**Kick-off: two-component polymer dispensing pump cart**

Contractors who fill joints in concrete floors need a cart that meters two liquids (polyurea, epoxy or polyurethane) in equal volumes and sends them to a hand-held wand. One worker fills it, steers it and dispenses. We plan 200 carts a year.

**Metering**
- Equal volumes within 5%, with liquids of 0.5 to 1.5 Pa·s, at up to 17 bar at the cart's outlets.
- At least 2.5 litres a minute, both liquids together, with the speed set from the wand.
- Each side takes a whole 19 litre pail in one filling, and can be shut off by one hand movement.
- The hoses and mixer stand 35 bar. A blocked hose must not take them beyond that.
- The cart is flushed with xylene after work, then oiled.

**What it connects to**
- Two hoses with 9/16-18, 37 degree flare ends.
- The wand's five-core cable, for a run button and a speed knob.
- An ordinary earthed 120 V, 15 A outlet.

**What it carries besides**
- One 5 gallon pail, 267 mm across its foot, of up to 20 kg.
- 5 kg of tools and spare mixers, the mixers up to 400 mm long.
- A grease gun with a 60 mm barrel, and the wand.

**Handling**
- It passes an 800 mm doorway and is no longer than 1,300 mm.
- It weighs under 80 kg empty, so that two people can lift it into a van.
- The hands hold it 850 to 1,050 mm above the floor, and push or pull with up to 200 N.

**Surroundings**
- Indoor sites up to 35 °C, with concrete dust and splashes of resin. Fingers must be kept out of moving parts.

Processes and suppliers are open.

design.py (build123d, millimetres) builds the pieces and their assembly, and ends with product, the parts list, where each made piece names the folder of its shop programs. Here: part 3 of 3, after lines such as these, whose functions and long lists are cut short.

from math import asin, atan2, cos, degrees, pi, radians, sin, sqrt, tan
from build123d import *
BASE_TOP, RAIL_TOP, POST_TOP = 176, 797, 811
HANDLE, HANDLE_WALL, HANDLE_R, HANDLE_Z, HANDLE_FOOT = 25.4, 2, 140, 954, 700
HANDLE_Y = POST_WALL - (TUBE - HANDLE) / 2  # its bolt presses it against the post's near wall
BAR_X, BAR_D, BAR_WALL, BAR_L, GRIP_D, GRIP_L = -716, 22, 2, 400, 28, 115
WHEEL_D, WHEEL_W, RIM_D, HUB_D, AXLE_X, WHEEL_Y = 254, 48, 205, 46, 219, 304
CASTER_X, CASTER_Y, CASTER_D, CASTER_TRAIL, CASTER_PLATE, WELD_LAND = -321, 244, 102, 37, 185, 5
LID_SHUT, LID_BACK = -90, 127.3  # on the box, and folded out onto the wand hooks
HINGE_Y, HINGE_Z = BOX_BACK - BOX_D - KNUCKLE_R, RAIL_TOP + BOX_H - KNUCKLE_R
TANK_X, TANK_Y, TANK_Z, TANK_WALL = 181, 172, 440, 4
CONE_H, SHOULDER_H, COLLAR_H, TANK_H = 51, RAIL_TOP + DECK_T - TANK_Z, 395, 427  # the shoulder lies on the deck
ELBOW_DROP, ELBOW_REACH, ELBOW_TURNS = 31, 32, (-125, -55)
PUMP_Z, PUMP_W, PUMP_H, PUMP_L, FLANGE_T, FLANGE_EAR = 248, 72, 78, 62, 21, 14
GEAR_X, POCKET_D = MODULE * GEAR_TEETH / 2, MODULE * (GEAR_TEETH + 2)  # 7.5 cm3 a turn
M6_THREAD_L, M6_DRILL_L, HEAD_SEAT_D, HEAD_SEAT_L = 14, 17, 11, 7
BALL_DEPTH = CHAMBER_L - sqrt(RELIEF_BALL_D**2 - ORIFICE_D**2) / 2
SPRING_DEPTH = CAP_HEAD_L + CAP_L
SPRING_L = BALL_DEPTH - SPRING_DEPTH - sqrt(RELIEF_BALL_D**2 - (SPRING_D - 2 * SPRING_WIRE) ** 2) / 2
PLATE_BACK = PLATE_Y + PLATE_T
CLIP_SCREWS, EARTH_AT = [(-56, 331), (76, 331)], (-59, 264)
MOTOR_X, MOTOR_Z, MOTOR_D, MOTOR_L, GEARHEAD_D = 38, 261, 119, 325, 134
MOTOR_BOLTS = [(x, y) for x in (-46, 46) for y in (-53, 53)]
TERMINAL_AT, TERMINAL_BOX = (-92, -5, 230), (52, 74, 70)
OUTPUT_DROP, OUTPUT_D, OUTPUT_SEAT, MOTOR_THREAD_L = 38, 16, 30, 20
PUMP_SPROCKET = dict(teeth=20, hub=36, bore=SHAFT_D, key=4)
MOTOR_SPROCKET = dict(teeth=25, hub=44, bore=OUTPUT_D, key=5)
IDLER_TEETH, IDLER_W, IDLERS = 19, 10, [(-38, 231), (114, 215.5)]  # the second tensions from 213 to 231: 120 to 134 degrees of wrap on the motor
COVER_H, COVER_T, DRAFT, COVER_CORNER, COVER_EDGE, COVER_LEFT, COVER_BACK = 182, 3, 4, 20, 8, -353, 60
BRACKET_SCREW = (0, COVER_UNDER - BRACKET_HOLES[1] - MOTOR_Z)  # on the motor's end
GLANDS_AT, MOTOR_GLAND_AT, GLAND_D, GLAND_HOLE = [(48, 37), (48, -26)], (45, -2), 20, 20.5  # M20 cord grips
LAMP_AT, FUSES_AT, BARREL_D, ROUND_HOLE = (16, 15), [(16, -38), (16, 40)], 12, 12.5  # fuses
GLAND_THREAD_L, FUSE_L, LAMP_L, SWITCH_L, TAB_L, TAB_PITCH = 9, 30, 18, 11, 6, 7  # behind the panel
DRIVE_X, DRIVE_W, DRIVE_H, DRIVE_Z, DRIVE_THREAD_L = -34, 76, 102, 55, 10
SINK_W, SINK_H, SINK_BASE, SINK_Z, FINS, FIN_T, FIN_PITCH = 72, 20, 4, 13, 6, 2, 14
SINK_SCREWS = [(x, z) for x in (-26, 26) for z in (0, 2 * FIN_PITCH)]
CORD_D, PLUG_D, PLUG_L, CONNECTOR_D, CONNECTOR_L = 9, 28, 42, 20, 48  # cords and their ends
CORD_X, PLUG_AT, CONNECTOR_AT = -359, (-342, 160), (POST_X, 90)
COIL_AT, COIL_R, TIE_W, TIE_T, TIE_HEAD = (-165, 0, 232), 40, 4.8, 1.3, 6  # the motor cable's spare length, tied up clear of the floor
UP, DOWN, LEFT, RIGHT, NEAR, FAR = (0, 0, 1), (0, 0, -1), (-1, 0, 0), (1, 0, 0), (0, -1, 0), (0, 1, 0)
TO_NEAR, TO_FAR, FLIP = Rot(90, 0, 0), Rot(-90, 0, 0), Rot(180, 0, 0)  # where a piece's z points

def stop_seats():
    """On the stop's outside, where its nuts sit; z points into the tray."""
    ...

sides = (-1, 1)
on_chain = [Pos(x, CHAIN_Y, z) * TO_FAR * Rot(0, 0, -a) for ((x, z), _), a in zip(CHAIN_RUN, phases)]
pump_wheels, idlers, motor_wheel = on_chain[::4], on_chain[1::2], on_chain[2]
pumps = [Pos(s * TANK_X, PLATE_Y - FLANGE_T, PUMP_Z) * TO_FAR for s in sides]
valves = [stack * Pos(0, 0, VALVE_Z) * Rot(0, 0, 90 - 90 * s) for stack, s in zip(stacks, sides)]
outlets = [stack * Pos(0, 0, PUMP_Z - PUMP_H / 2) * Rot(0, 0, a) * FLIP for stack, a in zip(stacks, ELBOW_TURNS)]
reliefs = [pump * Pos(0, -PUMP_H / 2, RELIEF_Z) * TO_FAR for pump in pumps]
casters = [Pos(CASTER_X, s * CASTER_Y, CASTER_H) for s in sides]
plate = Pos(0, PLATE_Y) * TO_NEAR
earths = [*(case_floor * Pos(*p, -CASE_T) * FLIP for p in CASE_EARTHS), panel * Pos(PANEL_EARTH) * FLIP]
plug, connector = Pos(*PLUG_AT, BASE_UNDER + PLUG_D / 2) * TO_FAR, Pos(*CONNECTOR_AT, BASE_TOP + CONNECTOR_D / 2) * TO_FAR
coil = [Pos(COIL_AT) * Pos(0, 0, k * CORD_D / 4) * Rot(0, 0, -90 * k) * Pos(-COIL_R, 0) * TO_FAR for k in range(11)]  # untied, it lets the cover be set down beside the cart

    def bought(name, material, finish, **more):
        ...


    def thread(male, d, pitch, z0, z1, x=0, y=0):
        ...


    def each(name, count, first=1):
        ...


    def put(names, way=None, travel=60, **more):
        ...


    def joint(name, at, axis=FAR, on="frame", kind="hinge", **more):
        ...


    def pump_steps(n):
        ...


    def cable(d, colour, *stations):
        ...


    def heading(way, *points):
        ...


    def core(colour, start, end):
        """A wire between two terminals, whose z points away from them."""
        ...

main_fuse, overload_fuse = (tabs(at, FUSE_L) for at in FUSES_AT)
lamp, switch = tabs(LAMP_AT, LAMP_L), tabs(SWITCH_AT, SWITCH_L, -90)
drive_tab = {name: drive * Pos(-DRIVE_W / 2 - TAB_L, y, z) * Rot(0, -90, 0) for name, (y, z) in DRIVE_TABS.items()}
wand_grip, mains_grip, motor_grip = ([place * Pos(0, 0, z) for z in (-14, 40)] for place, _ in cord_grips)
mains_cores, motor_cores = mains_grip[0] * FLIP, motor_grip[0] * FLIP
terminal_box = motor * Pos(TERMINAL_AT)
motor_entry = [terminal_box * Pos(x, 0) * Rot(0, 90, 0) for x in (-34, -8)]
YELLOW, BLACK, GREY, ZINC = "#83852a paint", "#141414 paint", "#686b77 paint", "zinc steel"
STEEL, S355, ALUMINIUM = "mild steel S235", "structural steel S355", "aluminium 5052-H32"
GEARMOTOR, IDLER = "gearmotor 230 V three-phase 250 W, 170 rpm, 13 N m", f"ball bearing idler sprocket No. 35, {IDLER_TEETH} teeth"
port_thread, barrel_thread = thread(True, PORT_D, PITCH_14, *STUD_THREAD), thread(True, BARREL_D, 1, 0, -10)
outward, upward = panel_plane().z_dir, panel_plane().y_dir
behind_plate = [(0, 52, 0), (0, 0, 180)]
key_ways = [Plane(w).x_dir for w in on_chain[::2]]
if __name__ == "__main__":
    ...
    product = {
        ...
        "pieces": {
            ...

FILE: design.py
            "Gearmotor": bought(GEARMOTOR, "aluminium A380", GREY, grams=10000, threads=[
                *[thread(False, 8, 1.25, 0, MOTOR_THREAD_L, *p) for p in MOTOR_BOLTS],
                thread(False, 6, 1, MOTOR_L, MOTOR_L - M6_THREAD_L, *BRACKET_SCREW)]),
            "Motor shaft": bought(GEARMOTOR, "steel C45", "steel"),
            "Idler": bought(IDLER, "steel C45", "blackened steel"),
            "Idler race": bought(IDLER, "bearing steel 100Cr6", "steel"),
            "Chain": bought("roller chain ANSI No. 35, 104 links", "steel C45", "blackened steel"),
            "Cord grip": bought("cable gland M20 x 1.5 with knurled nut", "aluminium 6061-T6", "#55565a paint", threads=[thread(True, GLAND_D, 1.5, 0, -GLAND_THREAD_L)]),
            "Cord grip nut": bought("gland lock nut M20 x 1.5", "brass C360", "nickel", threads=[thread(False, GLAND_D, 1.5, 0, 4)]),
            "Main fuse": bought("splash-proof panel fuse holder with ceramic fuse 250 V 12 A", "bakelite", "black plastic", threads=[barrel_thread]),
            "Overload fuse": bought("splash-proof panel fuse holder with slow fuse 250 V 8 A", "bakelite", "black plastic", threads=[barrel_thread]),
            "Lamp": bought("splash-proof pilot lamp 120 V 0.3 W, green LED", "PC", "#0c7a2a plastic", threads=[barrel_thread]),
            "Panel nut": bought("panel nut M12 x 1", "PA6", "black plastic", threads=[thread(False, BARREL_D, 1, 0, 3)]),
            "Mains plug": bought("mains plug NEMA 5-15P, 125 V 15 A, with earth", "PVC", "black plastic"),
            "Wand connector": bought("five-pole cable socket for the wand's button and knob", "PA6", "black plastic"),
            "Zip tie": bought(f"releasable cable tie {TIE_W} x 150", "PA6", "black plastic"),
            "Switch": bought("splash-proof snap-in rocker switch 125 V 16 A", "PA6", "black plastic"),
            "Motor drive": bought("variable-frequency drive module, 120 V in, 230 V three-phase out", ALUMINIUM, "#8c1c24 paint", grams=400,
                                  threads=[thread(False, 4, 0.7, 0, DRIVE_THREAD_L, x, y + SINK_Z - DRIVE_Z) for x, y in SINK_SCREWS]),
        },
        "bodies": {
            "frame": ["Front bow-1"],
            "motor": ["Motor shaft-1", "Motor key-1", "Motor sprocket-1", "Set screw-2"],
            "toolbox lid": ["Toolbox lid-1", *each("Hinge leaf", 2), *each("Lid stud", 6), *each("Lid nut", 6)],
            **{f"pump {n}": [f"Drive gear-{n}", f"Pump key-{n}", f"Pump sprocket-{n}", f"Set screw-{2 * n - 1}"] for n in (1, 2)},
            **{f"{body} {n}": [f"{name}-{n}" for name in names] for n in (1, 2) for body, names in {
                "driven gear": ["Driven gear"], "idler": ["Idler"], "valve": ["Valve lever", "Valve sleeve"], "tank lid": ["Tank lid"],
                "wheel": ["Wheel", "Tyre"], "swivel": ["Caster fork"], "caster": ["Caster wheel"], "relief": ["Relief ball"]}.items()},
        },
        "joins": [
            *[[a, b, "weld"] for a, others in {  # MIG
                "Front bow-1": [*each("Base spacer", 2), *each("Caster plate", 2), "Post-1", "Upright-1", "Drive plate-1"],
                "Rear bow-1": [*each("Base spacer", 2), *each("Axle block", 2), "Top rail-1", "Drive plate-1"],
                "Top rail-1": ["Post-1", "Upright-1", "Gusset-1", "Tank deck-1", "Toolbox-1", "Grease gun sleeve-1", *each("Wand hook", 2)],
                "Post-1": ["Gusset-1", "Weld nut-1"], "Tank deck-1": ["Upright-1", "Toolbox-1"], "Toolbox-1": each("Wand hook", 2),
                "Deck rib-1": ["Upright-1", "Tank deck-1"],
                "Handle-1": each("Handle cheek", 2), "Cross bar-1": each("Handle cheek", 2)}.items() for b in others],
            *[[f"Tank outlet-{n}", f"Tank-{n}", "weld"] for n in (1, 2)],  # spin welds
            *[[f"Screen stem-{n}", f"Screen-{n}", "weld"] for n in (1, 2)],  # TIG
            *[[stud, "Toolbox lid-1", "weld"] for stud in each("Lid stud", 6)],  # stud welds
            *[[a, b, "press"] for a, b in zip(each("Tube plug", 12), 2 * ["Rear bow-1"] + 2 * (each("Base spacer", 2) + each("Axle block", 2)) + 2 * ["Front bow-1"])],
            *[[a, f"Pump body-{n}", "press"] for n in (1, 2) for a in each("Bush", 2, 4 * n - 3) + each("Dowel", 2, 2 * n - 1)],
            *[[a, f"Pump flange-{n}", "press"] for n in (1, 2) for a in each("Bush", 2, 4 * n - 1) + [f"Shaft seal-{n}"]],
            *[[grip, "Cross bar-1", "press"] for grip in each("Grip", 2)],
            *[[a, b, "press"] for b, others in {  # clinched: the sheet flows into their knurl and groove
                "Control box-1": each("Clinch nut", 8) + each("Earth stud", 2), "Control panel-1": ["Earth stud-3"], "Drive plate-1": each("Press nut", 2, 4),
                "Cover clip-1": ["Press nut-1"], "Cover clip-2": ["Press nut-2"], "Cover bracket-1": ["Press nut-3"],
                "Pail stop-1": each("Press nut", 2, 6)}.items() for a in others],
            ["Switch-1", "Control panel-1", "snap"], *[[f"Valve sleeve-{n}", f"Valve lever-{n}", "press"] for n in (1, 2)],
            *[[tank, "Tank deck-1", "rests"] for tank in each("Tank", 2)],
            *[[f"Screen-{n}", f"Tank-{n}", "rests"] for n in (1, 2)], ["Mains plug-1", "Caster plate-2", "rests"], ["Wand connector-1", "Front bow-1", "rests"],
        ],
        "joints": [  # Idler-2 also slides 3 down and 15 up its slot, where its nut clamps it, and the casters' brakes are drawn fixed
            joint("motor", motor_wheel.position),
            joint("toolbox lid", (0, HINGE_Y, HINGE_Z), RIGHT, range=[LID_SHUT, LID_BACK], holds_by=["Hinge-1", "Hinge leaf-1"]),  # both hinges hold
            *[one for k, n in enumerate((1, 2)) for one in (
                joint(f"pump {n}", pump_wheels[k].position),
                joint(f"driven gear {n}", (pumps[k] * Pos(-GEAR_X, 0)).position),
                joint(f"relief {n}", (reliefs[k] * Pos(0, 0, BALL_DEPTH)).position, UP, kind="slide", range=[0, 1.5], holds_by="load"),
                joint(f"idler {n}", idlers[k].position),
                joint(f"valve {n}", valves[k].position, LEFT, range=[0, 90], holds_by=[f"Valve-{n}", f"Valve lever-{n}"]),  # its stops are undrawn
                joint(f"wheel {n}", (AXLE_X, sides[k] * WHEEL_Y, WHEEL_D / 2)),
                joint(f"swivel {n}", casters[k].position, UP),
                joint(f"caster {n}", (CASTER_X + CASTER_TRAIL, sides[k] * CASTER_Y, CASTER_D / 2), on=f"swivel {n}"),
                joint(f"tank lid {n}", (sides[k] * TANK_X, TANK_Y, TANK_Z + TANK_H), UP, kind="slide", range=[0, 100], loose=True))],
        ],
        "stops": [*[{"joint": "toolbox lid", "at": at, "between": ["Toolbox lid-1", stop]} for at, stop in ((LID_SHUT, "Toolbox-1"), (LID_BACK, "Wand hook-1"))],
                  *[{"joint": f"relief {n}", "at": 0, "between": [f"Relief ball-{n}", f"Pump body-{n}"]} for n in (1, 2)]],
        "springs": [{"copy": f"Relief spring-{n}", "from": ["frame", (relief * Pos(0, 0, SPRING_DEPTH)).position],
                     "to": [f"relief {n}", (relief * Pos(0, 0, SPRING_DEPTH + SPRING_L)).position]} for n, relief in enumerate(reliefs, 1)],
        "couples": [couple for n in (1, 2) for couple in (
            {"follows": f"pump {n}", "drive": "motor", "between": [f"Pump sprocket-{n}", "Motor sprocket-1"], "belt": "Chain-1",
             "ratio": MOTOR_SPROCKET["teeth"] / PUMP_SPROCKET["teeth"]},
            {"follows": f"idler {n}", "drive": "motor", "between": [f"Idler-{n}", "Motor sprocket-1"], "belt": "Chain-1", "crossed": True,
             "ratio": -MOTOR_SPROCKET["teeth"] / IDLER_TEETH},
            {"follows": f"driven gear {n}", "drive": f"pump {n}", "ratio": -1, "between": [f"Driven gear-{n}", f"Drive gear-{n}"]})],
        "rolls": {"along": RIGHT, "wheels": [wheel for n in (1, 2) for wheel in ([f"wheel {n}", f"Tyre-{n}"], [f"caster {n}", f"Caster wheel-{n}"])]},
        "cables": [
            cable(CORD_D, "black", *mains_grip, *heading(FAR, (-420, -125, 240), (CORD_X, -20, 200), (CORD_X, 60, 186)), plug),
            cable(CORD_D, "black", *wand_grip, *heading(FAR, (-416, -125, 300)), *heading((0, 2, -1), (CORD_X, -25, 240), (CORD_X, 25, 215)), connector),
            cable(CORD_D, "grey", *motor_grip, *heading(FAR, (-150, -120, 240)), *coil, *motor_entry),
            core("brown", mains_cores, main_fuse[0]), core("brown", main_fuse[1], switch[0]),
            core("brown", switch[1], overload_fuse[0]), core("brown", overload_fuse[1], drive_tab["L"]), core("blue", mains_cores, drive_tab["N"]),
            core("brown", switch[1], lamp[0]), core("blue", lamp[1], drive_tab["N"]),
            *[core("red", drive_tab[phase], motor_cores) for phase in "UVW"], core("grey", drive_tab["wand"], wand_grip[0] * FLIP),
            core("green", earths[0], mains_cores), *[core("green", earths[1], end) for end in (motor_cores, earths[2], drive_tab["earth"])],
            core("green", plate * Pos(*EARTH_AT, 6), terminal_box * Pos(0, 0, -TERMINAL_BOX[2] / 2) * FLIP),
        ],
        "order": [
            put("Rear bow-1"), put("Base spacer-1", NEAR), put("Base spacer-2", FAR), put("Front bow-1", UP), put(each("Axle block", 2), DOWN),
            {"group": "plate", "steps": [put("Drive plate-1"), put("Press nut-4", path=[(0, 0, -10), (0, 60, 0)]), put("Press nut-5", FAR, 80)]},
            put(each("Caster plate", 2), DOWN), put("@plate", UP), put("Post-1", UP, 200), put("Weld nut-1", FAR, 300), put("Top rail-1", UP, 650),
            put("Upright-1", UP, 650), put("Gusset-1", NEAR, 320), put("Grease gun sleeve-1", RIGHT, 100), put(each("Wand hook", 2), UP),
            put("Deck rib-1", UP), put("Tank deck-1", UP),  # a jig on the pumps' places centres the jaws
            put("Toolbox-1", UP),  # the frame is coated here, and the handle before its grips
            *[put(f"Tube plug-{n}", path=[(-30, 0, 0), (0, 0, 50), (0, s * 150, 0)]) for n, s in enumerate(2 * sides, 1)],
            put(each("Tube plug", 2, 5), path=[(-30, 0, 0), (0, 0, -60)]), put(each("Tube plug", 6, 7), RIGHT, 30),
            {"group": "handle", "steps": [put("Handle-1"), put(each("Handle cheek", 2), UP), put("Cross bar-1", NEAR, 250),
                                          put("Grip-1", NEAR, 120), put("Grip-2", FAR, 120)]},
            put("@handle", UP, 170), {"group": "lock", "steps": [put("Handle bolt-1"), put("Jam nut-1", NEAR)]}, put("@lock", FAR, 330),
            *pump_steps(1), *pump_steps(2),
            put(["Gearmotor-1", "Motor shaft-1"], NEAR, 600), put(each("Motor lock washer", 4), path=behind_plate), put(each("Motor bolt", 4), path=behind_plate),
            *[step for k, (key, wheel) in enumerate((("Pump key-1", "Pump sprocket-1"), ("Motor key-1", "Motor sprocket-1"), ("Pump key-2", "Pump sprocket-2")))
              for step in (put(key, path=[key_ways[k] * 10, (0, 30, 0), (0, 0, 200)]),
                           {"group": wheel, "steps": [put(wheel), put(f"Set screw-{k + 1}", Plane(on_chain[2 * k]).y_dir)]},
                           put(f"@{wheel}", path=[(0, 30, 0), (0, 0, 180)]))],
            put(each("Idler spacer", 2), FAR, 130), *[put([f"Idler-{n}", f"Idler race-{n}"], path=[(0, 25, 0), (0, 0, 180)]) for n in (1, 2)],
            put(each("Idler bolt", 2), FAR, 130),
            put(each("Idler washer", 2), NEAR, 30), put(each("Idler nut", 2), NEAR, 30), put("Chain-1", in_place="wound"),  # closed by a spring link
            put(each("Standoff", 3), FAR, 130), put([*each("Standoff screw", 3), "Earth bolt-1"], NEAR),
            *[{"group": holder, "steps": [put(holder), put(f"Press nut-{n}", path=[(0, 0, -10), (0, -60, 0)])]}
              for n, holder in enumerate([*each("Cover clip", 2), "Cover bracket-1"], 1)],
            put("@Cover clip-1", UP), put("@Cover clip-2", UP), put(each("Clip screw", 2), NEAR), put(each("Clip nut", 2), FAR, 130),
            put("@Cover bracket-1", NEAR, 250), put("Bracket lock washer-1", NEAR, 250), put("Bracket screw-1", NEAR, 250),

            put("Chain guard-1", path=[(0, 15, 0), (0, 0, 78), (620, 0, 0)]),
            put("Cover washer-4", UP), put("Cover screw-4", UP), put(each("Cover washer", 3, 5), FAR, 100), put(each("Cover screw", 3, 5), FAR, 100),
            put("Axle-1", NEAR, 700),
            *[step for n, way in ((1, NEAR), (2, FAR)) for step in (
                put(f"Wheel spacer-{n}", way, 100), put([f"Wheel-{n}", f"Tyre-{n}"], way, 100), put(f"Axle washer-{n}", way), put(f"Axle clip-{n}", LEFT),
                put([f"Caster stem-{n}", f"Caster fork-{n}", f"Caster wheel-{n}"], DOWN), put(f"Caster nut-{n}", UP))],
            {"group": "box", "steps": [
                put("Control box-1"), put(each("Clinch nut", 8), -outward, 130), put(each("Earth stud", 2), -upward),
                put(each("Earth washer", 2), upward, 20), put(each("Earth nut", 2), upward, 20),
                put("Cord grip-3", -outward), put("Cord grip nut-3", outward, 130), put("Motor drive-1", outward, 130),
                put("Heat sink-1", -upward), put(each("Sink screw", 4), -upward)]},
            {"group": "panel", "steps": [
                put("Control panel-1"), put(["Earth stud-3", *each("Cord grip", 2), "Main fuse-1", "Overload fuse-1", "Lamp-1", "Switch-1"], outward),
                put("Earth washer-3", -outward), put(["Earth nut-3", *each("Cord grip nut", 2), *each("Panel nut", 3)], -outward)]},
            {"group": "cover", "steps": [put("Motor cover-1"), put("@box", -upward, 200), put(each("Box screw", 4), outward),  # its rim is bedded in sealant
                                         put("Panel gasket-1", outward), put("@panel", outward), put(each("Panel screw", 4), outward)]},
            *[step for n in (1, 2) for step in (
                {"group": f"tank {n}", "steps": [put(f"Tank-{n}"), put(f"Tank outlet-{n}", DOWN)]},
                {"group": f"screen {n}", "steps": [put(f"Screen-{n}"), put(f"Screen stem-{n}", UP)]},
                put(f"@tank {n}", UP, 560), put(f"@screen {n}", UP, 520), put(f"Tank lid-{n}", UP, 150))],  # the tank is screwed on, with sealant
            put("Tray bracket-1", RIGHT, 150), put(each("Bracket bolt", 2), UP), put(each("Crush sleeve", 2), DOWN),
            put(each("Bracket washer", 2), DOWN), put(each("Bracket nut", 2), DOWN), put("Tray-1", RIGHT, 330), put(each("Tray screw", 4), UP),
            put(each("Tray nut", 4), path=[(0, 0, -20), (150, 0, 0)]),
            *[put([f"Hinge-{n}", f"Hinge leaf-{n}"], NEAR, 150) for n in (1, 2)], put(each("Rivet", 6), NEAR),
            {"group": "lid", "steps": [put("Toolbox lid-1"), put(each("Lid stud", 6), FAR)]}, put("@lid", NEAR, 150), put(each("Lid nut", 6), FAR),

            # only the pail stop goes on after the cover and comes off before it: tipped up at its near side, the cover lifts out between tray and tanks
            put("@cover", turn={"at": (0, PLATE_BACK, BASE_TOP + COVER_H), "axis": LEFT, "angle": 13}, path=[(0, 0, 72), (0, -560, 160)]),
            put(each("Cover washer", 3), UP), put(each("Cover screw", 3), UP), put(["Mains plug-1", "Wand connector-1"], UP),
            {"group": "pail stop", "steps": [put("Pail stop-1"), *[put(f"Press nut-{n}", -seat.z_dir) for n, seat in enumerate(stop_seats(), 6)]]},
            put("@pail stop", UP, 100), *[put(f"Stop screw-{n}", path=[seat.z_dir * 30, (0, 0, 100), (0, -300, 0)]) for n, seat in enumerate(stop_seats(), 1)],
            put(each("Zip tie", 2), in_place="tied"),  # through the open base
        ],
        "carries": [{"on": ["Tank-1"], "newtons": 300}, {"on": ["Tank-2"], "newtons": 300}, {"on": ["Tray-1"], "newtons": 200},
                    {"on": ["Toolbox-1"], "newtons": 50}, {"on": each("Wand hook", 2), "newtons": 40}],
        "spec": {
            "volts": 120, "watts": 400, "size": [1140, 715, 1050],
            "work": [{"drive": "motor", "by": "motor", "out": f"pump {n}", "travel": 450, "newtons": 3000, "rated": 6500} for n in (1, 2)],  # half the motor each
            "loads": [*[{"in": f"Pump body-{n}", "bar": 90} for n in (1, 2)], {"joint": "motor", "newton_metres": 13},  # a blocked hose, should its relief valve stick
                      {"on": "Cross bar-1", "newtons": 200, "way": LEFT, "at": (BAR_X, HANDLE_Y, HANDLE_Z)}],
            "flows": [flow for n, x in ((1, -TANK_X), (2, TANK_X)) for flow in (  # to the gears, and on from them
                {"of": "resin", "bar": 0, "in": (x, TANK_Y, TANK_Z + CONE_H), "out": (x, TANK_Y, PUMP_Z + POCKET_D / 2),
                 "open": {f"valve {n}": 0}, "shut": {f"valve {n}": 90}},
                {"of": "resin", "bar": 17, "in": (x, TANK_Y, PUMP_Z - POCKET_D / 2), "bore": 7,
                 "out": (outlets[n - 1] * Pos(ELBOW_REACH - 8, 0, ELBOW_DROP)).position})],
        },
        "show": [
            {"move": {"toolbox lid": -90, "valve 1": 90, "valve 2": 90}, "seconds": 1},
            {"move": {"valve 1": 0, "valve 2": 0}, "seconds": 0.8},
            {"light": True, "seconds": 0.3},
            {"move": {"motor": 1080, "roll": -300}, "seconds": 4, "steady": True},
        ],
    }
